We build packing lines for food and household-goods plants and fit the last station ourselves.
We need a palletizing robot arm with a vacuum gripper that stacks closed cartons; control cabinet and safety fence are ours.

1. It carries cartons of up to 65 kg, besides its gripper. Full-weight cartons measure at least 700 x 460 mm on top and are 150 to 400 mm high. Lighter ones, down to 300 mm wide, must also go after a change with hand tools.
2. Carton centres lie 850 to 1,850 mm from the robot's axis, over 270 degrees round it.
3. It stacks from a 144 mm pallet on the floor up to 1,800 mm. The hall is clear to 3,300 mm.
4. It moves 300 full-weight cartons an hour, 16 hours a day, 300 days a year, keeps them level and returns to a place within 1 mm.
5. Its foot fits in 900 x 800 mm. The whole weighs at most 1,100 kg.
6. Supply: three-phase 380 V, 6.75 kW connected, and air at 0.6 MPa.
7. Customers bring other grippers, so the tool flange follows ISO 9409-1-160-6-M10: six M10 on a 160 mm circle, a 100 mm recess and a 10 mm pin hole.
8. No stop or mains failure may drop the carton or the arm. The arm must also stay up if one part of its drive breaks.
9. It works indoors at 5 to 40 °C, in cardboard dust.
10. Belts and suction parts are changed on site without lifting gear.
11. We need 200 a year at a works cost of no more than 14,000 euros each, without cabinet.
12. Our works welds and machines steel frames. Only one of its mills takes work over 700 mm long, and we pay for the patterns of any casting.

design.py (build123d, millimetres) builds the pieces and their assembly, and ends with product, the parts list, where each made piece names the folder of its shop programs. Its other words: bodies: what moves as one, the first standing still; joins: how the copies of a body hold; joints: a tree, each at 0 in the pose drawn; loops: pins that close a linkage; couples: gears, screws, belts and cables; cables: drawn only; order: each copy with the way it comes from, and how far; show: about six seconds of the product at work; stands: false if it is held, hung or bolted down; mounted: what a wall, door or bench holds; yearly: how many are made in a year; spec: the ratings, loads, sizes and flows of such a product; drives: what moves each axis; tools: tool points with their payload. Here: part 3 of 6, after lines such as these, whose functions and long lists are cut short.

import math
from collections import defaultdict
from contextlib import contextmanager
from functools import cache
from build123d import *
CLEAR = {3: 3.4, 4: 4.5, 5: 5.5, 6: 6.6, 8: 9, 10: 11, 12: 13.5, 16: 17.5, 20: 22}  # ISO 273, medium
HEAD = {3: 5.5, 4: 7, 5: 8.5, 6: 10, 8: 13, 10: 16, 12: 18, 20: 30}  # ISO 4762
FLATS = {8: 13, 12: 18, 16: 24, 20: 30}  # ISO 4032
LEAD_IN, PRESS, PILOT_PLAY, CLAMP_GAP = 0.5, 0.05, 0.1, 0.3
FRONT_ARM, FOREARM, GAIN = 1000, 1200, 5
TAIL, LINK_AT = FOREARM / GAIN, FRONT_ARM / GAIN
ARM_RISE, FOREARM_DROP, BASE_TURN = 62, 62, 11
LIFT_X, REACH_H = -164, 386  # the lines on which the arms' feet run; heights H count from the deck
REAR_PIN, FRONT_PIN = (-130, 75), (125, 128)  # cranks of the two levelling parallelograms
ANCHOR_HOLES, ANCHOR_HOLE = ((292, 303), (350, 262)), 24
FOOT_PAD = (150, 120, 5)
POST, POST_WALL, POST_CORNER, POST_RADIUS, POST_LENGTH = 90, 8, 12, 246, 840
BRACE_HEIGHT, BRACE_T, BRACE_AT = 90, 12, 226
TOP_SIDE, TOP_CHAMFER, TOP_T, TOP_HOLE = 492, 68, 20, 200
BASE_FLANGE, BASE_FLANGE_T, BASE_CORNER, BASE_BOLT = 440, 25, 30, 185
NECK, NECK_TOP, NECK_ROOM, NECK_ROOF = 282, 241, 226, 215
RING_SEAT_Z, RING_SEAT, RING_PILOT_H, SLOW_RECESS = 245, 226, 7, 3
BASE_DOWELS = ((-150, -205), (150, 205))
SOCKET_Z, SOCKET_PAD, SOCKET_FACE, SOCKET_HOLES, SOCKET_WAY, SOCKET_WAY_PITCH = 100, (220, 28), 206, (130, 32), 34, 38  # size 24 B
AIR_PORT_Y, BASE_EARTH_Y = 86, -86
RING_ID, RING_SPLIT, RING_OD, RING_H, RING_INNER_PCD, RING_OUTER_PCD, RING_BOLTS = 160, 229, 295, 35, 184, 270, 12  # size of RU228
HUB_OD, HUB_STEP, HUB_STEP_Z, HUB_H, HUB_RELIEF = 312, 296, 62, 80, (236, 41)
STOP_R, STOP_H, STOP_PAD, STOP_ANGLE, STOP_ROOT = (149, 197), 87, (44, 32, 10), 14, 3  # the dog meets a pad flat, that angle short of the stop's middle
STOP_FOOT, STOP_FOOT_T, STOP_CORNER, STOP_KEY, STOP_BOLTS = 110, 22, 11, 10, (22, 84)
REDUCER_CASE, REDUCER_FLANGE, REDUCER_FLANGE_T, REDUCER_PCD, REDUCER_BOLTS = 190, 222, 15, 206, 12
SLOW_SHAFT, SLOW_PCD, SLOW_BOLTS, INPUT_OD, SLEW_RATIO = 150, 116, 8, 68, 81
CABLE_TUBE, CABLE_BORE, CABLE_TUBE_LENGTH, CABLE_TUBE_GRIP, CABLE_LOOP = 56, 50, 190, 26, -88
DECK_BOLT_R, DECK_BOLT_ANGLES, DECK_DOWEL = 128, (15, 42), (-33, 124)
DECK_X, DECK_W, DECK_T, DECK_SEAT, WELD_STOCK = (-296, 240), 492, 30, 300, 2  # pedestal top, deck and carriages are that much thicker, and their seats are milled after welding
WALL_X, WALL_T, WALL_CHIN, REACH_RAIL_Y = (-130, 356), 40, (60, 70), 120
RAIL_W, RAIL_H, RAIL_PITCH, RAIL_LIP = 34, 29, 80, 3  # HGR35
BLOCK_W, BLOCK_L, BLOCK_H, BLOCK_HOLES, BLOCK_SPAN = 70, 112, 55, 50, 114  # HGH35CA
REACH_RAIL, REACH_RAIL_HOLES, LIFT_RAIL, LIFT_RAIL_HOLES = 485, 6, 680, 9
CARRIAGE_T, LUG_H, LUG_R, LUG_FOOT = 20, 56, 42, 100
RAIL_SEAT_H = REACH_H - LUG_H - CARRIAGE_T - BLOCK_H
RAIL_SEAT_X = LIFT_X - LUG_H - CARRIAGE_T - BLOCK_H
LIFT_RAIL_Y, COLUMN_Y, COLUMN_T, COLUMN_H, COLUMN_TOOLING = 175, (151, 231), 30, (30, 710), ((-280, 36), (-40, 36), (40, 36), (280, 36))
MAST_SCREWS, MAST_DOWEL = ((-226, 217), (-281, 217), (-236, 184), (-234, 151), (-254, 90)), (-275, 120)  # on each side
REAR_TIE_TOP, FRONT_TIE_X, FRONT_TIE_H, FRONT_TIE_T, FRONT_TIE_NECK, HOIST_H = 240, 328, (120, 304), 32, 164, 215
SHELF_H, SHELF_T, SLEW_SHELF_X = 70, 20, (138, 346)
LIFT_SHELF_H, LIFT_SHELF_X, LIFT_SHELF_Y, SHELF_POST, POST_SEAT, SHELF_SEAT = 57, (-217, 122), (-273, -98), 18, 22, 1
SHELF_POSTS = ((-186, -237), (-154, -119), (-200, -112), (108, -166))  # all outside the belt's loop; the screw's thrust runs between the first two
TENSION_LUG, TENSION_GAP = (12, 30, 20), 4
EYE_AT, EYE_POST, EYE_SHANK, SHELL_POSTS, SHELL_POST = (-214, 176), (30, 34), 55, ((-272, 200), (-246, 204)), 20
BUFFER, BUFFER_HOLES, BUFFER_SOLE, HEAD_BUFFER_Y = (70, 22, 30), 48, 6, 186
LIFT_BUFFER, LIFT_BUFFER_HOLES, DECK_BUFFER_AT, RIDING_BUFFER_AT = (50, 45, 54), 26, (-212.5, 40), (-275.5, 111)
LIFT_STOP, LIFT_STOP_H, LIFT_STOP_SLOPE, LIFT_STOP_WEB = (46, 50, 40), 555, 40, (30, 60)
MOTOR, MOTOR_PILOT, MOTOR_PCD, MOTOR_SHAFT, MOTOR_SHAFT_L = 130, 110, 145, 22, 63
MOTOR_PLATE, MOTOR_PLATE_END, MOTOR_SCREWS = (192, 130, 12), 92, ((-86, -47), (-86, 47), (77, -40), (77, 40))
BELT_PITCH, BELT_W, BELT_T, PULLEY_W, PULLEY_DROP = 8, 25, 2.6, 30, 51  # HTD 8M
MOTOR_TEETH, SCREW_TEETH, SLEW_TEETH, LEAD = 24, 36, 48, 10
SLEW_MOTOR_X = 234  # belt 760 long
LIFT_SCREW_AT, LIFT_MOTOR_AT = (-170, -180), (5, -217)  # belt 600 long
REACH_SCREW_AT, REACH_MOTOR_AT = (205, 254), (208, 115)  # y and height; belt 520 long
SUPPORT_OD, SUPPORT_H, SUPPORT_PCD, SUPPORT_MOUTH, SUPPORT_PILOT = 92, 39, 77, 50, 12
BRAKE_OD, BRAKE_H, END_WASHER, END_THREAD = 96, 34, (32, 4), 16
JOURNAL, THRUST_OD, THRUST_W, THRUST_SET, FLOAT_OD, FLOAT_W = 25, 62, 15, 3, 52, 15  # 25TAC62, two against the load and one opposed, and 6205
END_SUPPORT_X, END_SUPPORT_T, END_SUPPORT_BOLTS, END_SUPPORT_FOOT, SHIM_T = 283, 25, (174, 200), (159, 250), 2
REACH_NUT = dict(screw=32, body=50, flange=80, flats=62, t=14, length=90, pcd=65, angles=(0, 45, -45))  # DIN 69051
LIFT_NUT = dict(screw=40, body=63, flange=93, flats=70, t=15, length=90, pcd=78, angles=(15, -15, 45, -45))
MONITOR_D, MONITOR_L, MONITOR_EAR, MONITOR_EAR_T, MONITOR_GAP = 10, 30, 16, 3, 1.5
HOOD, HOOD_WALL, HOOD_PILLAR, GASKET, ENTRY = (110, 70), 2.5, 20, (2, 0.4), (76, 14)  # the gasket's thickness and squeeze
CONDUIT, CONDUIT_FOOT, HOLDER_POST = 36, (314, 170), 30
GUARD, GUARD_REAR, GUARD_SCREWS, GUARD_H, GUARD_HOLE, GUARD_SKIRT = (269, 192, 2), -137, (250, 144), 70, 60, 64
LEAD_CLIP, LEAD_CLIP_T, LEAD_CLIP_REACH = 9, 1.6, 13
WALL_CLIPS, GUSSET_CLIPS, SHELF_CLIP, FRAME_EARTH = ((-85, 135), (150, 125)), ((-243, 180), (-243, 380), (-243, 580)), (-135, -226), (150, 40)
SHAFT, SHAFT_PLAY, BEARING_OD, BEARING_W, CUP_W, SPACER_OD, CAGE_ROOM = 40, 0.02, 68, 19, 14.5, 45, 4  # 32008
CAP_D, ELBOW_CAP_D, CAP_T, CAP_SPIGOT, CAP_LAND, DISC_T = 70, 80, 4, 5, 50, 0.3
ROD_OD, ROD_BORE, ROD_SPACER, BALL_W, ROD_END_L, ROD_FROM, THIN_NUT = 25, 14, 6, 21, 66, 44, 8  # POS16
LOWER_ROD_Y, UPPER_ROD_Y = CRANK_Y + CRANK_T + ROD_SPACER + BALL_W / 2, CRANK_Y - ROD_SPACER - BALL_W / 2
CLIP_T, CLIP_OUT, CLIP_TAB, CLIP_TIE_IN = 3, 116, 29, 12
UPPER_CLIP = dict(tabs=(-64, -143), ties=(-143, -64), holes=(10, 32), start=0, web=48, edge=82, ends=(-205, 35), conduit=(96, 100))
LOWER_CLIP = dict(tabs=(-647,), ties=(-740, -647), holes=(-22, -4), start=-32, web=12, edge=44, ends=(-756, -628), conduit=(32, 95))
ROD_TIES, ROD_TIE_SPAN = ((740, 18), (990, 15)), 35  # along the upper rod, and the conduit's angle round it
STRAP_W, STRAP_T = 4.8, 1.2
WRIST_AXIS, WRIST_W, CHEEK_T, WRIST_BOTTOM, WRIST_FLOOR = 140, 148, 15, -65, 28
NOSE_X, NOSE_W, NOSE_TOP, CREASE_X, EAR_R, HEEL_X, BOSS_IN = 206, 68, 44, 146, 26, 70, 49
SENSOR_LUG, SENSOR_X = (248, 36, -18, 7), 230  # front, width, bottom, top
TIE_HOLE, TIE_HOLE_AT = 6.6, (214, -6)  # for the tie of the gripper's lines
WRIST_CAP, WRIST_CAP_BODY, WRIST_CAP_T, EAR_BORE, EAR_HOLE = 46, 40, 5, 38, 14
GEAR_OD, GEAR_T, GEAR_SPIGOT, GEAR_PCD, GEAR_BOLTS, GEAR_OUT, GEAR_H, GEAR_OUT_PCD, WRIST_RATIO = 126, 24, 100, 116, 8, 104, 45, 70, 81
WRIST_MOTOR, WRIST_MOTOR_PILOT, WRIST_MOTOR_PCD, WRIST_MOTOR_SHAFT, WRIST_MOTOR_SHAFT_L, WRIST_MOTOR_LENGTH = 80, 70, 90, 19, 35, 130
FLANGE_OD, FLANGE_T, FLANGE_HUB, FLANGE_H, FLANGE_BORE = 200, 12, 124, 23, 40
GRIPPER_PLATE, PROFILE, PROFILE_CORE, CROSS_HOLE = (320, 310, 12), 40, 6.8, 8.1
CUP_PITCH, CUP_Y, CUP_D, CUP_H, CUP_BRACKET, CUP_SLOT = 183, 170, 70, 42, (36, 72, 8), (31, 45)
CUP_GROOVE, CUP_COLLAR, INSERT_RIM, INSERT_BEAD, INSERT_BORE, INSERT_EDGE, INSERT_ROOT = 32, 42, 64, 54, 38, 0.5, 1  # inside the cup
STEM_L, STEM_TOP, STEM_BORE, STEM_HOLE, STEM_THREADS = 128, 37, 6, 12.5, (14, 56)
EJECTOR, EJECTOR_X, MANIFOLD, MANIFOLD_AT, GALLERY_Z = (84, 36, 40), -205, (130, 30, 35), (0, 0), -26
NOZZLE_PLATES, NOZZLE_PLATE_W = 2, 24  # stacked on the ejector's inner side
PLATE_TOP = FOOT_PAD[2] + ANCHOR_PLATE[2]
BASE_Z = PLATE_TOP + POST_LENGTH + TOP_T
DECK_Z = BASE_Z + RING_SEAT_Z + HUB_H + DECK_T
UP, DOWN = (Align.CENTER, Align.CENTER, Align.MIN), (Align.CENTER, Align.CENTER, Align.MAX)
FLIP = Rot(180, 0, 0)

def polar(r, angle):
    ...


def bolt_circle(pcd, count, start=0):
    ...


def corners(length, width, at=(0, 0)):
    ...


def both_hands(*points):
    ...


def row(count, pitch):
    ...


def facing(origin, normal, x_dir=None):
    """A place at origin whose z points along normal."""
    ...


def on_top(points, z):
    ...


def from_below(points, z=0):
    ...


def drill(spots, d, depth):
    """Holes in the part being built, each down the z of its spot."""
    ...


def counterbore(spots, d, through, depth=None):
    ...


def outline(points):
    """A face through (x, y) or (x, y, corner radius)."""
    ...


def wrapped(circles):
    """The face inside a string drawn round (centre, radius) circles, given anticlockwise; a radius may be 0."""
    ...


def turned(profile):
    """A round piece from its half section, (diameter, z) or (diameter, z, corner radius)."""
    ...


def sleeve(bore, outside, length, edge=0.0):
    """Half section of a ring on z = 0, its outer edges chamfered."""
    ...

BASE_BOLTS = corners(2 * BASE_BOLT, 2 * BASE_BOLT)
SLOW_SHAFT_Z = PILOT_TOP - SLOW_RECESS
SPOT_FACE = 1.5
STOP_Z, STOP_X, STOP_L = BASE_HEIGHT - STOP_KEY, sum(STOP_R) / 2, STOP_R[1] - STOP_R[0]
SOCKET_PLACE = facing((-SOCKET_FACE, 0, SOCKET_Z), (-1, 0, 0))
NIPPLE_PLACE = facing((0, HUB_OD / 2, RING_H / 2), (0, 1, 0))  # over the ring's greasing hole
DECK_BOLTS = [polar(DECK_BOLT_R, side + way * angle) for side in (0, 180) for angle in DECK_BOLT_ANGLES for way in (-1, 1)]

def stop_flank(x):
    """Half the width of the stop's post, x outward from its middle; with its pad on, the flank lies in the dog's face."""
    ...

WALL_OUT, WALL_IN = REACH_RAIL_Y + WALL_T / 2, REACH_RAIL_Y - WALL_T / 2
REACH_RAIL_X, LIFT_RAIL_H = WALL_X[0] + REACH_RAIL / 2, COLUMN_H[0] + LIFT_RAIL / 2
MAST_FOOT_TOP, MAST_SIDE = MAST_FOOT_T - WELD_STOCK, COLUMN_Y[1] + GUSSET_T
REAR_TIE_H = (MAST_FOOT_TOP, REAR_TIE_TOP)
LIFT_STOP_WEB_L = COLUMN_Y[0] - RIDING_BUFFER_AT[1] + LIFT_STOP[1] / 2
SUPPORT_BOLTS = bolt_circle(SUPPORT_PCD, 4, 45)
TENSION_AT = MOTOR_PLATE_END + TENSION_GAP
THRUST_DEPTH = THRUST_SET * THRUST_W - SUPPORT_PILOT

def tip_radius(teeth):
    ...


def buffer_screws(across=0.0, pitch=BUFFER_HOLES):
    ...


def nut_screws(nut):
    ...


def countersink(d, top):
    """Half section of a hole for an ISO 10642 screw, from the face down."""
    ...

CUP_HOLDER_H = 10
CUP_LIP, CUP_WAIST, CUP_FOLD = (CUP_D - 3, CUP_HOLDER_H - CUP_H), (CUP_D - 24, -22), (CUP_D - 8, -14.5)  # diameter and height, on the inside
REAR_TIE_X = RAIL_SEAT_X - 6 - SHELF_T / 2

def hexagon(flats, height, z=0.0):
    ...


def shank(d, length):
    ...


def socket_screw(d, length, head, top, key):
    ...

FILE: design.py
KEY = {3: 2.5, 4: 3, 5: 4, 6: 5, 8: 6, 10: 8, 12: 10, 20: 17}


@cache
def cap_screw(d, length):  # ISO 4762
    return socket_screw(d, length, [(d, 0), (HEAD[d], 0), (HEAD[d], 0.9 * d), (HEAD[d] - 0.2 * d, d)], d, KEY[d])


@cache
def button_screw(d, length):  # ISO 7380
    return socket_screw(d, length, [(d, 0), (1.75 * d, 0), (1.75 * d, 0.1 * d), (1.4 * d, 0.35 * d), (0.85 * d, 0.55 * d)], 0.55 * d, KEY[d - 1])


@cache
def sunk_screw(d, length):  # ISO 10642
    return socket_screw(d, length, [(d, -0.62 * d), (2.24 * d, 0)], 0, KEY[d - 2])


@cache
def set_screw(d, length):  # ISO 4026
    return socket_screw(d, length, [(d, 0)], 0, d / 2)


@cache
def hex_bolt(d, length):  # ISO 4017
    with BuildPart() as part:
        add(turned([*shank(d, length), (d, 0), (0, 0)]))
        extrude(*hexagon(FLATS[d], 0.625 * d))
    return part.part


@cache
def nut(d, height):  # ISO 4032 and 4035
    with BuildPart() as part:
        extrude(*hexagon(FLATS[d], height))
        drill([FLIP], d, height)
    return part.part


@cache
def stud(d, length):
    return turned([*shank(d, length), (d, 0), (0, 0)])


@cache
def dowel(d, length):  # ISO 2338
    return turned([(0, 0), (d - 2, 0), (d, 1), (d, length - 1), (d - 2, length), (0, length)])


@cache
def ring(bore, outside, width):
    return turned(sleeve(bore, outside, width))


RACE_GAP, RING_EDGE = 0.04, 0.6


def raceway(d, width):
    """Where a bearing's rings part; the rolling elements are drawn as a ridge on the inner one."""
    return [(d, 0), (d, 0.25 * width), (d + 0.4 * width, 0.5 * width), (d, 0.75 * width), (d, width)]


@cache
def inner_ring(bore, split, width, wider=None):
    """wider: its own width, if that is more than the outer ring's."""
    e, length = RING_EDGE, wider or width
    start, *middle, last = [(d, z + (length - width) / 2) for d, z in raceway(split - RACE_GAP, width)]
    return turned([(bore, e), (bore + 2 * e, 0), (start[0], 0), *middle, (last[0], length), (bore + 2 * e, length), (bore, length - e)])


@cache
def outer_ring(split, outside, width):
    e = RING_EDGE
    return turned([(outside, e), (outside - 2 * e, 0), *raceway(split, width), (outside - 2 * e, width), (outside, width - e)])


@cache
def cone_ring(bore, outside, width, cup):
    """Inner ring and rollers of a taper roller bearing; the large end is up, and stands out of the cup."""
    small, large = (bore + outside) / 2, outside - 6
    return turned([(bore, 0), (small, 0), (large, cup), (small, width), (bore + 2 * RING_EDGE, width), (bore, width - RING_EDGE)])


@cache
def cup_ring(bore, outside, width):
    small, large = (bore + outside) / 2 + RACE_GAP, outside - 6 + RACE_GAP
    return turned([(small, 0), (outside - 2 * RING_EDGE, 0), (outside, RING_EDGE), (outside, width), (large, width)])


@cache
def lip_seal(bore, outside, width):
    return turned([(bore, 0), (outside, 0), (outside, width), (outside - 3, width), (outside - 3, 2), (bore + 3, 2), (bore + 3, width - 1), (bore, width - 1)])


@cache
def make_sealing_disc():
    """Clamped with the cone, and dished so that its rim runs on the cup."""
    flat, foot, rim, low = CAP_LAND + 6, BEARING_OD - 4, BEARING_OD - 1.5, CUP_W - BEARING_W + RACE_GAP
    return turned([(SHAFT, 0), (flat, 0), (foot, low), (rim, low), (rim, low + DISC_T), (foot + DISC_T, low + DISC_T), (flat + DISC_T, DISC_T), (SHAFT, DISC_T)])


@cache
def make_slewing_inner_ring():
    with BuildPart() as part:
        add(inner_ring(RING_ID, RING_SPLIT, RING_H))
        counterbore(on_top(bolt_circle(RING_INNER_PCD, RING_BOLTS), RING_H), 10, RING_H)
    return part.part


@cache
def make_slewing_outer_ring():
    with BuildPart() as part:
        add(outer_ring(RING_SPLIT, RING_OD, RING_H))
        drill(on_top(bolt_circle(RING_OUTER_PCD, RING_BOLTS), RING_H), 10, RING_H)
    return part.part


# The slew reducer's parts are drawn from the face of its flange.
SLOW_FACE, CASE_BOTTOM, CASE_TOP = RING_PILOT_H - SLOW_RECESS - HUB_H, -40, 36
SLEW_PULLEY_Z = DECK_T + SHELF_H - PULLEY_DROP


@cache
def make_slew_reducer_shaft():
    with BuildPart() as part:
        add(turned([(CABLE_TUBE + 2, SLOW_FACE), (SLOW_SHAFT - SHAFT_PLAY, SLOW_FACE), (SLOW_SHAFT - SHAFT_PLAY, 20), (INPUT_OD + 0.1, 20), (INPUT_OD + 0.1, CASE_BOTTOM), (CABLE_TUBE + 2, CASE_BOTTOM)]))
        drill(from_below(bolt_circle(SLOW_PCD, SLOW_BOLTS), SLOW_FACE), 12, 24)
    return part.part


@cache
def make_slew_reducer_case():
    with BuildPart() as part:
        add(turned([(SLOW_SHAFT + 0.1, CASE_BOTTOM), (REDUCER_CASE - SHAFT_PLAY, CASE_BOTTOM), (REDUCER_CASE - SHAFT_PLAY, 0), (REDUCER_FLANGE - 0.04, 0),
                (REDUCER_FLANGE - 0.04, REDUCER_FLANGE_T), (REDUCER_CASE - 2, REDUCER_FLANGE_T),
                    (REDUCER_CASE - 2, CASE_TOP), (INPUT_OD + 0.1, CASE_TOP), (INPUT_OD + 0.1, 20.1), (SLOW_SHAFT + 0.1, 20.1)]))
        drill(on_top(bolt_circle(REDUCER_PCD, REDUCER_BOLTS, 15), REDUCER_FLANGE_T), CLEAR[8], REDUCER_FLANGE_T)
    return part.part


KEY_W, KEY_OUT = 6, 2.5  # DIN 6885


def key(d, z0, z1, play=0.0, width=KEY_W):
    """A key on the +x side of a shaft, or with play its keyway."""
    with Locations((0, 0, z0)):
        Box(d / 2 + KEY_OUT + 3 * play, width + play / 2, z1 - z0, align=(Align.MIN, Align.CENTER, Align.MIN), mode=Mode.SUBTRACT if play else Mode.ADD)


@cache
def make_slew_reducer_input():
    with BuildPart() as part:
        add(turned([(CABLE_TUBE + 2, CASE_BOTTOM + 0.1), (INPUT_OD, CASE_BOTTOM + 0.1), (INPUT_OD, SLEW_PULLEY_Z + PULLEY_W), (CABLE_TUBE + 2, SLEW_PULLEY_Z + PULLEY_W)]))
        key(INPUT_OD, SLEW_PULLEY_Z + 2, SLEW_PULLEY_Z + PULLEY_W - 2)
        drill([Pos(0, 0, 100)], CABLE_TUBE + 2, 100)
    return part.part


SET_SCREW_L = 12


def set_screw_spot(bore):
    return facing((-bore / 2 - SET_SCREW_L, 0, PULLEY_W / 2), (-1, 0, 0))


@cache
def pulley(teeth, bore, flanged=False):
    r = tip_radius(teeth)
    with BuildPart() as part:
        with BuildSketch():
            Circle(r)
            with PolarLocations(r - 0.9, teeth):
                Circle(2.5, mode=Mode.SUBTRACT)
        extrude(amount=PULLEY_W)
        if flanged:
            with Locations((0, 0, 0), (0, 0, PULLEY_W - 1.5)):
                Cylinder(r + 4, 1.5, align=UP)
        drill([FLIP], bore, PULLEY_W)
        key(bore, 0, PULLEY_W, 0.1)
        drill([facing((-r, 0, PULLEY_W / 2), (-1, 0, 0))], 6, r)
    return part.part


@cache
def belt(teeth, distance):  # its teeth are not drawn
    """The back of a toothed belt, from a driven pulley at the origin to the motor's pulley along x."""
    with BuildPart() as part:
        for grow, mode in ((BELT_T, Mode.ADD), (0.02, Mode.SUBTRACT)):
            extrude(wrapped([((0, 0), tip_radius(teeth) + grow), ((distance, 0), tip_radius(MOTOR_TEETH) + grow)]), BELT_W / 2, dir=(0, 0, 1), both=True, mode=mode)
    return part.part


PLUG_L, PLUG_D, WRIST_PLUGS = 40, 26, (-8, 20)


def plug_heights(length):
    """Where the power plug and the encoder plug stand on a motor's side."""
    return length - 62, length - 22


def rotor_section(side, length, shaft_d, out, play=0.0):
    core, start, end = 0.52 * side + play, 0.14 * length - play, 0.56 * length + play
    return [*shank(shaft_d + play, out), (shaft_d + play, start), (core, start), (core, end), (shaft_d + play, end), (shaft_d + play, 0.7 * length + play),
            (0, 0.7 * length + play)]


@cache
def motor_case(side, length, pilot, pcd, bolt, shaft_d):
    """A servo motor with brake and encoder; the flange's face is z = 0."""
    flange, cap_l = round(side / 11), 0.24 * length
    with BuildPart() as part:
        with BuildSketch() as plan:
            Rectangle(side, side)
            chamfer(plan.vertices(), side / 14)
        extrude(amount=length - cap_l)
        with Locations((0, 0, length - cap_l)):
            Cylinder(0.42 * side, cap_l, align=UP)
        Cylinder(pilot / 2 - 0.02, 4, align=DOWN)
        with Locations(*[Rot(0, 0, turn) * Pos(pcd / 2 - HEAD[bolt] / 2 - 1.5, 0, flange) for turn in (45, 135, 225, 315)]):
            Box(side, side, length, align=(Align.MIN, Align.CENTER, Align.MIN), mode=Mode.SUBTRACT)
        drill(on_top(bolt_circle(pcd, 4, 45), flange), CLEAR[bolt], flange)
        add(turned(rotor_section(side, length, shaft_d, 5, 0.1)), mode=Mode.SUBTRACT)
        if side == MOTOR:
            with Locations(*[facing((side / 2 + PLUG_L, 0, h), (1, 0, 0)) for h in plug_heights(length)]):
                Cylinder(PLUG_D / 2, PLUG_L + 14, align=DOWN)
        else:
            with Locations(*[(x, 0, length) for x in WRIST_PLUGS]):
                Box(18, 20, 12, align=UP)
    return part.part


@cache
def motor_rotor(side, length, shaft_d, out):
    with BuildPart() as part:
        add(turned(rotor_section(side, length, shaft_d, out)))
        key(shaft_d, 2 - out, 28 - out)
        drill([Pos(0, 0, -out) * FLIP], 6, END_THREAD)
    return part.part


# A ball screw is drawn from the face of the shelf that carries its fixed support.
PULLEY_SEAT, LOCK_NUT, LOCK_NUT_FACE, LOCK_NUT_T, LOCK_SLOT = 22, 38, 32, 7, (5, 2)  # KM5
TAB_WASHER, TAB_WASHER_T, TABS, TAB_W, TAB_GROOVE, TAB_GROOVE_R = 42, 1.25, 13, 4.8, 5, 10.3  # MB5
KEY_L, KEY_PLACE = 25, facing((PULLEY_SEAT / 2 + KEY_OUT - KEY_W, 0, PULLEY_W / 2 - PULLEY_DROP), (1, 0, 0), (0, 0, 1))
BRAKE_TOP, BRAKE_KEY_W = SUPPORT_H + BRAKE_H, 8
LIFT_FLOAT_Z, REACH_FLOAT_Z = COLUMN_H[1] + 5 - LIFT_SHELF_H, END_SUPPORT_X + 5 - WALL_X[0]
CIRCLIP_GROOVE, CIRCLIP_T = 23.9, 1.2  # DIN 471


@cache
def make_parallel_key():  # DIN 6885 A
    with BuildPart() as part:
        with BuildSketch():
            SlotOverall(KEY_L, KEY_W)
        extrude(amount=KEY_W)
    return part.part


@cache
def ball_screw(d, float_z, shoulder=THRUST_DEPTH):
    """With its ends machined to drawing; a longer journal carries a brake's hub between the bearings and the shoulder."""
    clip, end = float_z + FLOAT_W, PULLEY_DROP - 0.5
    with BuildPart() as part:
        add(turned([*shank(PULLEY_SEAT, end), (PULLEY_SEAT, PULLEY_W - PULLEY_DROP), (JOURNAL, PULLEY_W - PULLEY_DROP), (JOURNAL, shoulder), (d, shoulder),
                    (d, float_z - 8), (32 - 0.2, float_z - 4), (32 - 0.2, float_z), (JOURNAL, float_z), (JOURNAL, clip), (CIRCLIP_GROOVE, clip),
                    (CIRCLIP_GROOVE, clip + CIRCLIP_T + 0.1), (JOURNAL, clip + CIRCLIP_T + 0.1), (JOURNAL, clip + 4), (0, clip + 4)]))
        add(KEY_PLACE * make_parallel_key(), mode=Mode.SUBTRACT)
        with Locations((0, TAB_GROOVE_R, 1 - SUPPORT_PILOT)):  # for the tab washer
            Box(TAB_GROOVE, JOURNAL, end, align=(Align.CENTER, Align.MIN, Align.MAX), mode=Mode.SUBTRACT)
        drill([Pos(0, 0, -end) * FLIP], 6, END_THREAD)
        if shoulder > THRUST_DEPTH:
            key(JOURNAL, SUPPORT_H, shoulder - 2, width=BRAKE_KEY_W)
    return part.part


def brake_rotor(play=0.0):
    """Half section of the brake's hub and friction disc, from the top of the hub round to its foot."""
    hub, disc, low, high = 40 + play, 60 + play, SUPPORT_H + 6 - play, SUPPORT_H + 14 + play
    return [(hub, BRAKE_TOP), (hub, high), (disc, high), (disc, low), (hub, low), (hub, THRUST_DEPTH)]


@cache
def make_screw_brake():
    """Stands on the fixed support, under the same four screws; it closes when its coil is dead."""
    with BuildPart() as part:
        add(turned([*brake_rotor(0.2)[:-1], (40.2, SUPPORT_H), (BRAKE_OD, SUPPORT_H), (BRAKE_OD, BRAKE_TOP)]))
        drill(on_top(SUPPORT_BOLTS, BRAKE_TOP), CLEAR[8], BRAKE_H)
        drill(on_top(SUPPORT_BOLTS, BRAKE_TOP), 14, 9)
    return part.part


@cache
def make_brake_hub():
    with BuildPart() as part:
        add(turned([*brake_rotor(), (JOURNAL, THRUST_DEPTH), (JOURNAL, BRAKE_TOP)]))
        key(JOURNAL, THRUST_DEPTH, BRAKE_TOP, 0.1, BRAKE_KEY_W)
    return part.part


@cache
def make_end_washer():
    d, t = END_WASHER
    return turned([(CLEAR[6], 0), (d, 0), (d, t - 1), (d - 2, t), *countersink(6, t)])


def ball_nut(nut):
    """The flange stands on z = 0, the body points down."""
    with BuildPart() as part:
        Cylinder(nut["flange"] / 2, nut["t"], align=UP)
        Box(nut["flange"], nut["flats"], nut["t"], align=UP, mode=Mode.INTERSECT)
        Cylinder(nut["body"] / 2 - 0.02, nut["length"] - nut["t"], align=DOWN)
        drill([Pos(0, 0, nut["t"])], nut["screw"] + 0.1, nut["length"])
        drill(on_top(nut_screws(nut), nut["t"]), CLEAR[8], nut["t"])
    return part.part


@cache
def make_reach_nut():
    return ball_nut(REACH_NUT)


@cache
def make_lift_nut():
    return ball_nut(LIFT_NUT)


@cache
def make_lock_nut():  # KM5
    with BuildPart() as part:
        add(turned([(JOURNAL, 0), (LOCK_NUT, 0), (LOCK_NUT, LOCK_NUT_T - 2), (LOCK_NUT_FACE, LOCK_NUT_T), (JOURNAL, LOCK_NUT_T)]))
        with PolarLocations(LOCK_NUT / 2, 4):
            Box(2 * LOCK_SLOT[1], LOCK_SLOT[0], 2 * LOCK_NUT_T, mode=Mode.SUBTRACT)
    return part.part


@cache
def make_tab_washer():  # MB5
    """Lies on the lock nut's face, which is z = 0; its inner tab stands in the screw's groove, and one outer tab is bent down into a slot of the nut."""
    t, root, tip, floor = TAB_WASHER_T, LOCK_NUT_FACE / 2, TAB_WASHER / 2, LOCK_NUT / 2 - LOCK_SLOT[1]
    drop = (tip - root) * math.tan(math.radians(25))
    free = outline([(root - 1, 0), (root, 0), (tip, -drop), (tip, t - drop), (root, t), (root - 1, t)])
    bent = outline([(TAB_GROOVE_R + 0.2, 0), (floor, 0), (floor, floor - tip), (floor + t, floor - tip), (floor + t, t, t), (TAB_GROOVE_R + 0.2, t)])
    with BuildPart() as part:
        add(ring(JOURNAL + PILOT_PLAY, LOCK_NUT_FACE - PILOT_PLAY, t))
        for k in range(TABS):
            extrude(Rot(0, 0, 360 * k / TABS) * (Plane.YZ * (free if k else bent)), TAB_W / 2, both=True)
    return part.part


@cache
def make_circlip():
    with BuildPart() as part:
        add(ring(CIRCLIP_GROOVE, 30, CIRCLIP_T))
        with Locations((JOURNAL / 2, 0)):
            Box(10, 4, 10, mode=Mode.SUBTRACT)
    return part.part


def rail_section(grow=0.0):
    half = [(RAIL_W / 2, -grow), (RAIL_W / 2, 10), (RAIL_W / 2 - 4, 14), (RAIL_W / 2 - 4, 19), (RAIL_W / 2, 23), (RAIL_W / 2, RAIL_H - 2), (RAIL_W / 2 - 2, RAIL_H + grow)]
    return Plane.YZ * outline([*[(y + grow, z) for y, z in half], *[(-y - grow, z) for y, z in half[::-1]]])


@cache
def rail(length, holes):
    with BuildPart() as part:
        extrude(rail_section(), length / 2, both=True)
        drill(on_top([(x, 0) for x in row(holes, RAIL_PITCH)], RAIL_H), CLEAR[8], RAIL_H)
        drill(on_top([(x, 0) for x in row(holes, RAIL_PITCH)], RAIL_H), 14, 12)
    return part.part


@cache
def make_guide_block():
    with BuildPart() as part:
        with Locations((0, 0, BLOCK_H)):
            Box(80, BLOCK_W, BLOCK_H - 7.5, align=DOWN)
        with Locations((0, 0, BLOCK_H - 1)):
            Box(BLOCK_L, BLOCK_W - 2, BLOCK_H - 8.5, align=DOWN)
        extrude(rail_section(0.04), BLOCK_L, both=True, mode=Mode.SUBTRACT)
        drill(on_top(corners(BLOCK_HOLES, BLOCK_HOLES), BLOCK_H), 8, 12)
    return part.part


@cache
def buffer(length, width, height, pitch=BUFFER_HOLES):
    with BuildPart() as part:
        Box(length, width, height, align=UP)
        chamfer(part.edges().group_by(Axis.Z)[-1], 2)
        counterbore(on_top([(x, 0) for x in buffer_screws(pitch=pitch)], height), 6, height, height - BUFFER_SOLE)
    return part.part


BALL_D = 28.6


def ball(grow=0.0):
    with BuildPart() as part:
        Sphere(BALL_D / 2 + grow)
        Box(50, 50, BALL_W, mode=Mode.INTERSECT)
    return part.part


@cache
def make_joint_ball():
    with BuildPart() as part:
        add(ball())
        Cylinder(8, BALL_W, mode=Mode.SUBTRACT)
    return part.part


@cache
def make_rod_end():
    with BuildPart() as part:
        Cylinder(21, CHEEK_T)
        add(facing((18, 0, 0), (1, 0, 0)) * turned([(0, 0), (14, 0), (14, 6), (16, 8), (16, ROD_END_L - 18), (0, ROD_END_L - 18)]))
        add(ball(RACE_GAP), mode=Mode.SUBTRACT)
    return part.part


@cache
def make_ear_bearing_ring():
    with BuildPart() as part:
        Cylinder(EAR_BORE / 2, CHEEK_T)
        add(ball(RACE_GAP), mode=Mode.SUBTRACT)
    return part.part


# The wrist reducer's parts are drawn from the housing's sole, z up.
GEAR_TOP, GEAR_INPUT, GEAR_CRANK = WRIST_FLOOR + 1, 32, 44


@cache
def make_wrist_reducer_case():
    with BuildPart() as part:
        add(turned([(GEAR_OUT - 20, -GEAR_T), (GEAR_OD, -GEAR_T), (GEAR_OD, 0), (GEAR_SPIGOT - 0.04, 0), (GEAR_SPIGOT - 0.04, GEAR_TOP), (WRIST_MOTOR_PILOT, GEAR_TOP),
                (WRIST_MOTOR_PILOT, GEAR_TOP - 5),
                    (GEAR_INPUT + 0.1, GEAR_TOP - 5), (GEAR_INPUT + 0.1, 10.1), (GEAR_CRANK + 0.1, 10.1), (GEAR_CRANK + 0.1, -4), (GEAR_OUT - 20, -4)]))
        counterbore(from_below(bolt_circle(GEAR_PCD, GEAR_BOLTS, 22.5), -GEAR_T), 6, GEAR_T, 12)
        drill(on_top(bolt_circle(WRIST_MOTOR_PCD, 4, 45), GEAR_TOP), 6, 14)
    return part.part


@cache
def make_wrist_reducer_output():
    with BuildPart() as part:
        add(turned([(0, -GEAR_H - 6), (38.96, -GEAR_H - 6), (39.96, -GEAR_H - 5), (39.96, -GEAR_H), (GEAR_OUT, -GEAR_H), (GEAR_OUT, -GEAR_T - 0.5),
                (GEAR_OUT - 20.1, -GEAR_T - 0.5), (GEAR_OUT - 20.1, -4.1),
                    (GEAR_INPUT + 0.1, -4.1), (GEAR_INPUT + 0.1, -14.1), (0, -14.1)]))
        drill(from_below(bolt_circle(GEAR_OUT_PCD, 6), -GEAR_H), 8, 18)
    return part.part


@cache
def make_wrist_reducer_input():
    with BuildPart() as part:
        add(turned([(0, -14), (GEAR_INPUT, -14), (GEAR_INPUT, -4), (GEAR_CRANK, -4), (GEAR_CRANK, 10), (GEAR_INPUT, 10), (GEAR_INPUT, GEAR_TOP - 5.1),
                (WRIST_MOTOR_SHAFT, GEAR_TOP - 5.1), (WRIST_MOTOR_SHAFT, GEAR_TOP - 36), (0, GEAR_TOP - 36)]))
        key(WRIST_MOTOR_SHAFT, GEAR_TOP - 36, GEAR_TOP, 0.1)
    return part.part


@cache
def switch(length):
    """An inductive switch, M12 x 1; its face is z = 0 and looks down."""
    return turned([(0, 0), (11, 0), (12, 0.5), (12, length), (0, length)])


@cache
def make_belt_monitor():
    """A gear-tooth sensor that looks along -x from the end of its barrel; its ear lies on z = 0."""
    with BuildPart() as part:
        with BuildSketch():
            with Locations((0, -MONITOR_EAR / 2)):
                SlotCenterToCenter(MONITOR_EAR, MONITOR_D + 0.2, rotation=90)
        extrude(amount=MONITOR_EAR_T)
        Cylinder((MONITOR_D - PILOT_PLAY) / 2, MONITOR_L, align=DOWN)
        drill([Pos(0, -MONITOR_EAR, MONITOR_EAR_T)], CLEAR[6], MONITOR_EAR_T)
    return part.part


@cache
def make_eye_bolt():  # DIN 580
    with BuildPart() as part:
        add(turned([*shank(12, EYE_SHANK), (12, 0), (30, 0), (30, 4), (20, 10), (0, 10)]))
        with Locations(facing((0, 0, 29), (0, 1, 0))):
            Torus(19, 5)
    return part.part


@cache
def pillar(d, flats, length):
    """A hexagon stand-off with a stud below and a thread above."""
    with BuildPart() as part:
        add(turned([*shank(d, 2 * d), (d, 0), (0, 0)]))
        extrude(*hexagon(flats, length))
        drill([Pos(0, 0, length)], d, min(2.5 * d, length - 1))
    return part.part


@cache
def make_socket():
    """A surface-mounting housing with two locking levers; the cables enter through its floor."""
    with BuildPart() as part:
        Box(140, 44, 5, align=UP)
        with BuildSketch():
            RectangleRounded(120, 42, 5)
        extrude(amount=56)
        with Locations((0, 23, 46), (0, -23, 46)):
            Box(84, 6, 10)
        drill(on_top(corners(*SOCKET_HOLES), 5), CLEAR[4], 5)
    return part.part


@cache
def fitting(thread, length, flats, height):
    """A straight push-in fitting; its thread points down."""
    with BuildPart() as part:
        add(turned([*shank(thread, length), (thread, 0), (flats - 1, 0), (flats - 1, height), (0, height)]))
        extrude(*hexagon(flats, height / 2))
        drill([Pos(0, 0, height)], thread / 2, height + length)
    return part.part


@cache
def panel_socket(d):
    """With its plug on; its thread points down."""
    return turned([*shank(d, 30), (d, 0), (d + 6, 0), (d + 6, 4), (d + 3, 4), (d + 3, 8), (d + 5, 8), (d + 5, 22), (d + 1, 24), (d - 2, PLUG_L), (0, PLUG_L)])


@cache
def make_grease_nipple():  # DIN 71412 A
    with BuildPart() as part:
        add(turned([*shank(6, 5.5), (6, 0), (6, 3), (4.5, 5), (6.5, 7.5), (4, 10), (0, 10)]))
        extrude(*hexagon(7, 3))
    return part.part


@cache
def make_elbow_fitting():
    """Screws onto a stem's end, which is z = 0; its outlet swivels, and points along y."""
    with BuildPart() as part:
        extrude(*hexagon(16, 14, -10))
        Cylinder(6.5, 18, align=UP)
        with Locations(facing((0, 0, 12), (0, 1, 0))):
            Cylinder(6.5, 20, align=UP)
        drill([Pos(0, 0, -10) * FLIP], 12, 10)
        drill([FLIP], STEM_BORE, 14)
        drill([facing((0, 20, 12), (0, 1, 0))], STEM_BORE, 20)
    return part.part


@cache
def make_cup_holder():
    """Screws onto a stem's end, which is z = 0."""
    with BuildPart() as part:
        add(turned([(STEM_BORE, -6), (CUP_COLLAR, -6), (CUP_COLLAR, -3), (CUP_GROOVE, -3), (CUP_GROOVE, 0), (CUP_COLLAR, 0), (CUP_COLLAR, 3), (STEM_BORE, 3)]))
        extrude(*hexagon(22, CUP_HOLDER_H))
        drill([Pos(0, 0, CUP_HOLDER_H)], 12, CUP_HOLDER_H)
    return part.part


@cache
def make_suction_cup():
    d, h = CUP_D, CUP_H - CUP_HOLDER_H
    return turned([(CUP_GROOVE, 0), (d - 18, 0), (d - 12, -3), (d, -13), (d, -16), (d - 16, -22), (d, -h + 1.5), (d, -h), CUP_LIP, CUP_WAIST, CUP_FOLD, (d - 20, -6),
            (CUP_COLLAR + 0.2, -6), (CUP_COLLAR + 0.2, -3), (CUP_GROOVE, -3)])


@cache
def make_slot_nut():
    """For an 8 mm slot; z = 0 is the profile's face."""
    with BuildPart() as part:
        half = [(3.9, -0.5), (3.9, -4), (8, -4), (8, -7), (5.5, -10)]
        extrude(Plane.YZ * outline([*half, *[(-y, z) for y, z in half[::-1]]]), 10, both=True)
        drill([Pos(0, 0, 0)], 8, 10)
    return part.part


@cache
def make_end_cap():
    with BuildPart() as part:
        with BuildSketch():
            RectangleRounded(PROFILE, PROFILE, 3)
        extrude(amount=3)
        Cylinder(PROFILE_CORE / 2 + 0.02, 8, align=DOWN)
    return part.part


@cache
def make_ejector():
    """With its two valves and its vacuum switch on top. The body holds one nozzle, each plate beside it another, and the last plate the ports."""
    length, width, height = EJECTOR
    with BuildPart() as part:
        Box(length, width, height - 6, align=UP)
        with Locations(*[(0, width / 2 + (k + 0.5) * NOZZLE_PLATE_W) for k in range(NOZZLE_PLATES)]):
            Box(length, NOZZLE_PLATE_W, height - 6, align=UP)
        with Locations(*[(x, 0, height - 6) for x in row(3, 16)]):
            Box(13, width - 6, 18, align=UP)
        counterbore(on_top([(x, 0) for x in row(2, length - 18)], height - 6), 8, height - 6, height - 18)
    return part.part


@cache
def make_photocell():
    """On an angle foot, screwed to the post's end."""
    with BuildPart() as part:
        Box(PROFILE, PROFILE, 4, align=DOWN)
        with Locations((0, -PROFILE / 2 + 5, -4)):
            Box(32, 10, 18, align=DOWN)
        drill([Pos(0, 0, 0)], CLEAR[8], 4)
    return part.part

@cache
def make_conduit_holder():
    with BuildPart() as part:
        Box(CONDUIT + 12, 20, CONDUIT + 12, align=UP)
        with Locations(facing((0, 0, CONDUIT / 2 + 10), (0, 1, 0))):
            Cylinder(CONDUIT / 2 + 0.2, 20, mode=Mode.SUBTRACT)
        with Locations((0, 0, CONDUIT / 2 + 10)):
            Box(CONDUIT - 8, 20, CONDUIT, align=UP, mode=Mode.SUBTRACT)
        counterbore([Pos(0, 0, 12)], 6, 12, 9)
    return part.part


@cache
def entry_strip(*lines):
    """For a window in the board's hood, whose top is z = 0; it grips each line in a hole of its own."""
    with BuildPart() as part:
        for lip, z, height in ((3, -HOOD_WALL - 2, 2), (0, -HOOD_WALL, HOOD_WALL), (4, 0, 3)):
            with BuildSketch(Plane.XY.offset(z)):
                RectangleRounded(ENTRY[0] + lip, ENTRY[1] + lip, 3 + lip / 2)
            extrude(amount=height)
        for d, spot in lines:
            drill([Pos(*spot, 3)], d, HOOD_WALL + 5)
    return part.part


@cache
def grommet(hole, t, *lines):
    """For a hole in a plate t thick, whose top is z = 0; it grips each line in a hole of its own."""
    with BuildPart() as part:
        add(turned([(0, -t - 2), (hole + 3, -t - 2), (hole + 3, -t), (hole, -t), (hole, 0), (hole + 6, 0), (hole + 4, 3), (0, 3)]))
        for d, spot in lines:
            drill([Pos(*spot, 3)], d, t + 5)
    return part.part


@cache
def make_lead_clip():
    """Its screw is at the origin, and the leads run along y."""
    with BuildPart() as part:
        with Locations((LEAD_CLIP_REACH / 2 - 3, 0)):
            Box(LEAD_CLIP_REACH + 6, 12, LEAD_CLIP_T, align=UP)
        with Locations(facing((LEAD_CLIP_REACH, 0, LEAD_CLIP / 2 + LEAD_CLIP_T), (0, 1, 0))):
            Cylinder(LEAD_CLIP / 2 + LEAD_CLIP_T - 0.2, 12)
            Cylinder(LEAD_CLIP / 2, 12, mode=Mode.SUBTRACT)
        drill([FLIP], CLEAR[6], LEAD_CLIP_T)
    return part.part


@cache
def make_earth_terminal():
    """A ring terminal; its barrel points along y."""
    with BuildPart() as part:
        extrude(wrapped([((0, 0), 6), ((0, 12), 3)]), 1)
        with Locations(facing((0, 10, 3.2), (0, 1, 0))):
            Cylinder(2.8, 10, align=UP)
        drill([FLIP], 6.4, 1)
    return part.part


def strap(circles):
    """A cable tie drawn round (centre, radius) circles."""
    with BuildPart() as part:
        with BuildSketch():
            add(wrapped(circles))
            offset(amount=STRAP_T)
            add(wrapped(circles), mode=Mode.SUBTRACT)
        extrude(amount=STRAP_W / 2, both=True)
    return part.part


@cache
def make_rod_tie():
    return strap([((0, 0), ROD_OD / 2), ((ROD_TIE_SPAN, 0), CONDUIT / 2 + 1)])


def bracket_tie(clip):
    """Through the spine's hole, over its edge and round the conduit."""
    hole, top = clip["edge"] - CLIP_TIE_IN + STRAP_T / 2, CLIP_OUT + CLIP_T
    return strap([(clip["conduit"], CONDUIT / 2 + 0.5), ((clip["edge"], top), 0), ((hole, top), 0), ((hole, CLIP_OUT - 2), 0)])


@cache
def make_upper_bracket_tie():
    return bracket_tie(UPPER_CLIP)


@cache
def make_lower_bracket_tie():
    return bracket_tie(LOWER_CLIP)


NOSE_LINES = (SENSOR_X, -27)


@cache
def make_nose_tie():
    """Through the nose's lug, and round it and the gripper's two lines."""
    hole, front, half = TIE_HOLE_AT[0] + STRAP_T / 2, SENSOR_LUG[0], SENSOR_LUG[1] / 2
    return strap([((hole, -half - 2), 0), (NOSE_LINES, 9), ((front, -half), 0), ((front, half), 0), ((hole, half), 0)])


MOTOR_LINES_Z, MOTOR_LINES_Y = WRIST_W / 2 - CHEEK_T - 5, FRONT_PIN[1] + EAR_R + 8


@cache
def make_ear_tie():
    """Through the near ear's hole and over its top; it keeps the wrist motor's two lines against the cheek, beside the forearm's path."""
    hole, top, outer, inner = FRONT_PIN[1] + EAR_HOLE / 2 - 0.5, FRONT_PIN[1] + EAR_R + 1, WRIST_W / 2, WRIST_W / 2 - CHEEK_T
    return strap([((hole, inner), 0), ((MOTOR_LINES_Y, MOTOR_LINES_Z), 4.5), ((MOTOR_LINES_Y + 7, MOTOR_LINES_Z), 3.5), ((top, outer), 0), ((hole, outer), 0)])


# ================================================================ where everything stands
def upright(point, angle=0.0):
    """A place in the arm's plane: x at that angle above the horizontal, z toward the near side."""
    c, s = polar(1, angle)
    return Plane(point, (c, 0, s), (0, -1, 0)).location


ALONG_ARM, ALONG_FOREARM = (Vector(x, 0, z) for x, z in (polar(1, ARM_RISE), polar(1, -FOREARM_DROP)))
FRONT_FOOT_AT = Vector(LIFT_X + LINK_AT * ALONG_ARM.X + TAIL * ALONG_FOREARM.X, 0, DECK_Z + REACH_H)
LINK_END_AT = FRONT_FOOT_AT - ALONG_FOREARM * TAIL
REAR_FOOT_AT = LINK_END_AT - ALONG_ARM * LINK_AT
ELBOW_AT = FRONT_FOOT_AT + ALONG_ARM * FRONT_ARM
TAIL_AT, WRIST_AT = ELBOW_AT - ALONG_FOREARM * TAIL, ELBOW_AT + ALONG_FOREARM * FOREARM
LOWER_ROD_AT = FRONT_FOOT_AT + Vector(REAR_PIN[0], LOWER_ROD_Y, REAR_PIN[1])
UPPER_ROD_AT = ELBOW_AT + Vector(FRONT_PIN[0], UPPER_ROD_Y, FRONT_PIN[1])

FLOOR, DECK = Rot(0, 0, BASE_TURN), Pos(0, 0, DECK_Z)
BASE = FLOOR * Pos(0, 0, BASE_Z)
HUB = Pos(0, 0, BASE_Z + RING_SEAT_Z)
REDUCER = HUB * Pos(0, 0, HUB_H)
SIDE_VIEW = upright((0, 0, DECK_Z))  # x ahead, y up
END_VIEW = facing((0, 0, DECK_Z), (1, 0, 0))  # x to the far side, y up
REACH_CARRIAGE = Pos(FRONT_FOOT_AT - Vector(0, 0, LUG_H + CARRIAGE_T))
LIFT_CARRIAGE = facing(REAR_FOOT_AT - Vector(LUG_H + CARRIAGE_T, 0, 0), (1, 0, 0))
FRONT, REAR = upright(FRONT_FOOT_AT, ARM_RISE), upright(REAR_FOOT_AT, ARM_RISE)
FORE, WRIST = upright(ELBOW_AT, -FOREARM_DROP), upright(WRIST_AT)
LOWER_ROD, UPPER_ROD = upright(LOWER_ROD_AT, ARM_RISE), upright(UPPER_ROD_AT, -FOREARM_DROP)
GEAR = Pos(WRIST_AT + Vector(WRIST_AXIS, 0, WRIST_BOTTOM))
FLANGE = GEAR * Pos(0, 0, -GEAR_H - FLANGE_H)
TURN, QUARTER = Rot(0, 0, 180), Rot(0, 0, 90)

# ================================================================ order of assembly
places, bodies, joins, fasteners, steps = defaultdict(list), defaultdict(list), [], {}, [[]]
X, Y, Z = Vector(1, 0, 0), Vector(0, 1, 0), Vector(0, 0, 1)


def z_of(place):
    return Plane(place).z_dir


def at(place, *point):
    return [round(v, 3) for v in (place * Pos(*point)).position]


def add_copy(name, body, place):
    places[name].append(place)
    bodies[body].append(copy := f"{name}-{len(places[name])}")
    return copy


def step(copies, way, travel, **more):
    steps[-1].append({"put": copies, "from": [round(v, 6) for v in way], "travel": travel, **more})


def put(name, body, spots, travel=60, way=None, **more):
    """Adds copies and their step; each comes from way, or else down its own z."""
    batches = defaultdict(list)
    for spot in spots if isinstance(spots, list) else [spots]:
        batches[tuple(round(v, 6) + 0.0 for v in (z_of(spot) if way is None else way))].append(add_copy(name, body, spot))
    for direction, copies in batches.items():
        step(copies, direction, travel, **more)
    copies = [f"{name}-{k + 1}" for k in range(len(places[name]) - sum(map(len, batches.values())), len(places[name]))]
    return copies if isinstance(spots, list) else copies[0]


def put_unit(parts, travel=60, way=None):
    """The parts of one bought unit, (name, body, place), go in together."""
    copies = [add_copy(*part) for part in parts]
    step(copies, z_of(parts[0][2]) if way is None else way, travel)
    return copies


def screws(d, length, body, spots, kind="Cap screw", travel=None):
    fasteners[name := f"{kind} M{d}x{length}"] = (kind, d, length)
    return put(name, body, spots, travel or length + 2)


def join(how, copy, *others):
    joins.extend([copy, other, how] for other in others)


@contextmanager
def aside(name, way, travel):
    """What is put inside is built as a group, which then goes in as one."""
    steps.append([])
    yield
    group = steps.pop()
    steps[-1].append({"group": name, "steps": group})
    step(["@" + name], way, travel)


def spots(place, points, z=0.0, under=False):
    return [place * spot for spot in (from_below(points, z) if under else on_top(points, z))]


def both_sides(place, z):
    return [place * Pos(0, 0, z), place * FLIP * Pos(0, 0, z)]


# ---------------------------------------------------------------- pedestal, MIG welded
pads = put("Foot pad", "ground", [FLOOR * turn * over for turn in (Rot(0, 0, 0), TURN) for over in (Pos(0, 0, 0), Pos(0, 0, FOOT_PAD[2]) * FLIP)], way=Z)
plate = put("Anchor plate", "ground", FLOOR * Pos(0, 0, FOOT_PAD[2]))
posts = put("Post", "ground", [FLOOR * Rot(0, 0, 45 + 90 * k) * Pos(POST_RADIUS, 0, PLATE_TOP) for k in range(4)])
join("weld", plate, *pads, *posts)
for z in (PLATE_TOP, BASE_Z - TOP_T - BRACE_HEIGHT):
    for k in range(4):
        place = FLOOR * Rot(0, 0, 90 * k) * Pos(0, BRACE_AT, z + BRACE_HEIGHT / 2)
        join("weld", put("Pedestal brace", "ground", place, 40, Plane(place).y_dir), posts[k], posts[(k + 1) % 4])
join("weld", put("Pedestal top", "ground", BASE * Pos(0, 0, -TOP_T)), *posts)
(near_x, near_y), (far_x, far_y) = ANCHOR_HOLES
ANCHORS = [(-near_x, -near_y), (far_x, -far_y), (near_x, near_y), (-far_x, far_y)]
put("Anchor stud", "ground", spots(FLOOR, ANCHORS[1:], 122), 130)  # drawn down to the floor only; they are bonded 170 deep in it
put("Short anchor stud", "ground", spots(FLOOR, ANCHORS[:1], 56), 60)
put("Anchor washer", "ground", spots(FLOOR, ANCHORS, PLATE_TOP), 110)
put("Anchor nut", "ground", spots(FLOOR, ANCHORS, PLATE_TOP + 3), 110)
for pin in put("Dowel", "ground", spots(BASE, BASE_DOWELS, -14), 20):
    join("press", pin, "Pedestal top-1")

# ---------------------------------------------------------------- base and slew
with aside("base", Z, 60):
    put("Slew base", "ground", BASE)
    join("press", put("Cable tube", "ground", BASE * Pos(0, 0, SLOW_SHAFT_Z - CABLE_TUBE_GRIP), 40), "Slew base-1")
    stop, slope = BASE * Pos(-STOP_X, 0, STOP_Z) * TURN, polar(1, STOP_ANGLE)
    put("Slew stop", "ground", stop)
    screws(10, 25, "ground", spots(stop, corners(*STOP_BOLTS), STOP_FOOT_T - 12))
    flanks = [stop * facing((0, j * stop_flank(0), STOP_H - STOP_PAD[1] / 2), (-slope[1], j * slope[0], 0), (slope[0], j * slope[1], 0)) for j in (-1, 1)]
    join("glue", "Slew stop-1", *put("Stop pad", "ground", flanks, 12))
    put("Stop washer", "ground", stop * Pos(0, 0, STOP_H), 10)  # keeps the pads from peeling
    screws(8, 16, "ground", [stop * Pos(0, 0, STOP_H + 2)])
    put("Base socket", "ground", BASE * SOCKET_PLACE, 40)
    screws(4, 16, "ground", spots(BASE * SOCKET_PLACE, corners(*SOCKET_HOLES), 5))
    put("Air inlet", "ground", BASE * SOCKET_PLACE * Pos(AIR_PORT_Y, 0), 35)
    put("Earth washer", "ground", BASE * SOCKET_PLACE * Pos(BASE_EARTH_Y, 0), 10)  # for the bonding strap from the cabinet
    screws(6, 12, "ground", [BASE * SOCKET_PLACE * Pos(BASE_EARTH_Y, 0, 1.6)], "Earth screw")
    put_unit([("Slewing inner ring", "ground", FLOOR * HUB), ("Slewing outer ring", "turret", HUB)], 200)
    screws(10, 50, "ground", spots(FLOOR * HUB, bolt_circle(RING_INNER_PCD, RING_BOLTS), RING_H - 11))
    put("Slew hub", "turret", HUB, 250)
    put("Grease nipple", "turret", HUB * NIPPLE_PLACE, 10)
    join("press", put("Dowel", "turret", REDUCER * Pos(*DECK_DOWEL, -16), 20), "Slew hub-1")
    put_unit([("Slew reducer case", "turret", REDUCER), ("Slew reducer shaft", "ground", FLOOR * REDUCER), ("Slew reducer input", "slew input", REDUCER)], 200)
    screws(8, 30, "turret", spots(REDUCER, bolt_circle(REDUCER_PCD, REDUCER_BOLTS, 15), REDUCER_FLANGE_T))
    screws(12, 50, "ground", spots(BASE, bolt_circle(SLOW_PCD, SLOW_BOLTS), NECK_ROOF + SPOT_FACE, True))
    screws(10, 60, "turret", spots(REDUCER, bolt_circle(RING_OUTER_PCD, RING_BOLTS), -11))
put("Base washer", "ground", spots(BASE, BASE_BOLTS, BASE_FLANGE_T - SPOT_FACE), 10)
screws(20, 50, "ground", spots(BASE, BASE_BOLTS, BASE_FLANGE_T - SPOT_FACE + 3), "Base bolt")

# ---------------------------------------------------------------- turning frame, MIG welded
SLEW_DRIVE, LIFT_DRIVE = DECK * Pos(0, 0, SHELF_H), DECK * Pos(0, 0, LIFT_SHELF_H)
REACH_DRIVE = END_VIEW * Pos(0, 0, WALL_X[0])
SLEW_MOTOR, LIFT_MOTOR, REACH_MOTOR = SLEW_DRIVE * Pos(SLEW_MOTOR_X, 0), LIFT_DRIVE * Pos(*LIFT_MOTOR_AT), REACH_DRIVE * Pos(*REACH_MOTOR_AT) * Rot(0, 0, -90)
LIFT_SCREW, REACH_SCREW = LIFT_DRIVE * Pos(*LIFT_SCREW_AT) * QUARTER, REACH_DRIVE * Pos(*REACH_SCREW_AT)
LIFT_RAILS = [DECK * facing((RAIL_SEAT_X, j * LIFT_RAIL_Y, LIFT_RAIL_H), (1, 0, 0), (0, 0, -j)) for j in (-1, 1)]
REACH_RAILS = [DECK * Pos(REACH_RAIL_X, j * REACH_RAIL_Y, RAIL_SEAT_H) for j in (-1, 1)]
with aside("frame", Z, 150):
    deck = put("Deck", "turret", DECK * Pos(0, 0, -DECK_T - WELD_STOCK))
    walls = put("Frame wall", "turret", [SIDE_VIEW * Pos(0, 0, z) for z in (WALL_IN, -WALL_OUT)], way=Z)
    join("weld", deck, *walls)
    join("weld", put("Slew shelf", "turret", SLEW_DRIVE * Pos(0, 0, -SHELF_T), 220), *walls)
    join("weld", put("Tension lug", "turret", SLEW_MOTOR * Pos(TENSION_AT, 0, 0), 30), "Slew shelf-1")
    join("weld", put("Front tie", "turret", END_VIEW * Pos(0, 0, FRONT_TIE_X), 40), *walls)
screws(12, 50, "turret", spots(DECK, DECK_BOLTS))
join("press", deck, *put("Dowel", "turret", spots(DECK, both_hands(MAST_DOWEL), -18), 20))
with aside("mast", Z, 40):
    foot = put("Mast foot", "turret", DECK * Pos(0, 0, -WELD_STOCK))
    gussets = put("Gusset", "turret", [SIDE_VIEW * Pos(0, 0, z) for z in (COLUMN_Y[1], -MAST_SIDE)], way=Z)
    join("weld", foot, *gussets)
    columns = put("Column", "turret", LIFT_RAILS, 60, -X)
    join("weld", gussets[0], columns[0])
    join("weld", gussets[1], columns[1])
    join("weld", put("Rear tie", "turret", END_VIEW * Pos(0, sum(REAR_TIE_H) / 2, REAR_TIE_X - SHELF_T / 2), 40, -X), foot, *columns)
    for j, column in zip((-1, 1), columns):
        root = DECK * Pos(REAR_TIE_X + SHELF_T / 2, 0, LIFT_STOP_H)
        web = put("Lift stop web", "turret", root * Pos(0, j * (COLUMN_Y[0] - LIFT_STOP_WEB_L / 2)), 40, -X)
        join("weld", web, column, put("Lift stop", "turret", root * Pos(0, j * RIDING_BUFFER_AT[1]), 40, X))
screws(12, 35, "turret", spots(DECK, both_hands(*MAST_SCREWS), 13 - DECK_T - WELD_STOCK, True), travel=60)


def end_washer(place, body):
    """Keeps a pulley on its shaft; place is the shelf's face."""
    under = place * Pos(0, 0, -PULLEY_DROP) * FLIP
    put("End washer", body, under, 60)
    screws(6, 16, body, [under * Pos(0, 0, END_WASHER[1])], "End screw", 60)


def drive(axis, motor, plug_turn, kind="Servo"):
    """A motor on its slotted plate, with its pulley."""
    face, rotor = motor * Pos(0, 0, MOTOR_PLATE[2]), axis + " rotor"
    with aside(axis + " motor", z_of(motor), 60):
        put("Motor plate", "turret", motor)
        put_unit([(kind + " motor", "turret", face * Rot(0, 0, plug_turn)), (kind + " motor rotor", rotor, face)], 70)
        screws(8, 20, "turret", spots(face, bolt_circle(MOTOR_PCD, 4, 45), 12))
        put("Motor pulley", rotor, motor * Pos(0, 0, -PULLEY_DROP), 40, -z_of(motor))
        put("Set screw", rotor, motor * Pos(0, 0, -PULLEY_DROP) * set_screw_spot(MOTOR_SHAFT), 30)
        end_washer(motor, rotor)
    put("Slot washer", "turret", spots(face, MOTOR_SCREWS), 10)
    screws(8, 30, "turret", spots(face, MOTOR_SCREWS, 1.6))


def belt_on(axis, motor, driven):
    """A belt and its tension screw."""
    span = motor.position - driven.position
    steps[-1].append({"put": [add_copy(axis.capitalize() + " belt", "turret", facing(driven.position, z_of(motor), span.normalized()) * Pos(0, 0, PULLEY_W / 2 - PULLEY_DROP))],
            "in_place": "wound"})  # endless: with the motor slid in, it is hung over the motor pulley's flange and pushed onto the plain driven pulley
    screws(6, 35, "turret", [motor * facing((TENSION_AT + TENSION_LUG[0], 0, MOTOR_PLATE[2] / 2), (1, 0, 0))], travel=80 if axis == "reach" else None)


def fixed_support(place, body):
    for z in range(0, THRUST_SET * THRUST_W, THRUST_W):
        put_unit([("Thrust bearing outer ring", "turret", place * Pos(0, 0, z - SUPPORT_PILOT)), ("Thrust bearing inner ring", body, place * Pos(0, 0, z - SUPPORT_PILOT))], 20)
    put("Fixed support", "turret", place, SUPPORT_H)


def screw_end(place, body, path):
    """Tab washer, lock nut, key and pulley on the driven end of a ball screw."""
    for name, z in (("Tab washer", 0), ("Lock nut", -LOCK_NUT_T)):
        put(name, body, place * Pos(0, 0, z - SUPPORT_PILOT - TAB_WASHER_T), 50 if body == "reach screw" else 90, -z_of(place))
    put("Parallel key", body, place * KEY_PLACE, 10)
    steps[-1].append({"put": [add_copy("Screw pulley", body, place * Pos(0, 0, -PULLEY_DROP))], "path": path})
    put("Set screw", body, place * Pos(0, 0, -PULLEY_DROP) * set_screw_spot(PULLEY_SEAT), 50)


def buffers(*seats, name="Buffer", size=BUFFER, pitch=BUFFER_HOLES, body="turret"):
    put(name, body, list(seats), 10)
    screws(6, 16, body, [place * Pos(x, 0, BUFFER_SOLE) for place in seats for x in buffer_screws(pitch=pitch)], travel=size[2] + 12)


def lift_buffers(place, point, body):
    buffers(*[spot * QUARTER for spot in spots(place, both_hands(point))], name="Lift buffer", size=LIFT_BUFFER, pitch=LIFT_BUFFER_HOLES, body=body)


def floating_bearing(place, body):
    put_unit([("Floating bearing outer ring", "turret", place), ("Floating bearing inner ring", body, place)], 30)
    steps[-1].append({"put": [add_copy("Circlip", body, place * Pos(0, 0, FLOAT_W))], "in_place": "opened"})


put("Reach rail", "turret", REACH_RAILS, 20)
put("Lift rail", "turret", LIFT_RAILS, 20)
for rails, holes in ((REACH_RAILS, REACH_RAIL_HOLES), (LIFT_RAILS, LIFT_RAIL_HOLES)):
    for place in rails:
        for x in row(holes, RAIL_PITCH):
            screws(8, 30, "turret", [place * Pos(x, 0, RAIL_H - 12)], travel=50)
put("Slew pulley", "slew input", REDUCER * Pos(0, 0, SLEW_PULLEY_Z), 80)
put("Set screw", "slew input", REDUCER * Pos(0, 0, SLEW_PULLEY_Z) * set_screw_spot(INPUT_OD), 40)
drive("slew", SLEW_MOTOR, 180)
belt_on("slew", SLEW_MOTOR, SLEW_DRIVE)
GUARD_TOP = GUARD_H + GUARD[2]
GUARD_CLIPS = [DECK * Pos(x, y, GUARD_TOP) * TURN for x, y in corners(*GUARD_SCREWS)[2:]]
GUSSET_CLIP_SPOTS, SHELF_CLIP_SPOT = spots(SIDE_VIEW, GUSSET_CLIPS, MAST_SIDE), LIFT_DRIVE * Pos(*SHELF_CLIP) * Rot(0, 0, -90)
WALL_CLIP_SPOTS = [SIDE_VIEW * Pos(*spot, WALL_OUT) * Rot(0, 0, -90) for spot in WALL_CLIPS]


def lead_clips(clips):
    put("Lead clip", "turret", clips, 10)
    screws(6, 12, "turret", [clip * Pos(0, 0, LEAD_CLIP_T) for clip in clips], "Thread-locked screw")


put("Shelf post", "turret", spots(DECK, SHELF_POSTS, -WELD_STOCK), 20)
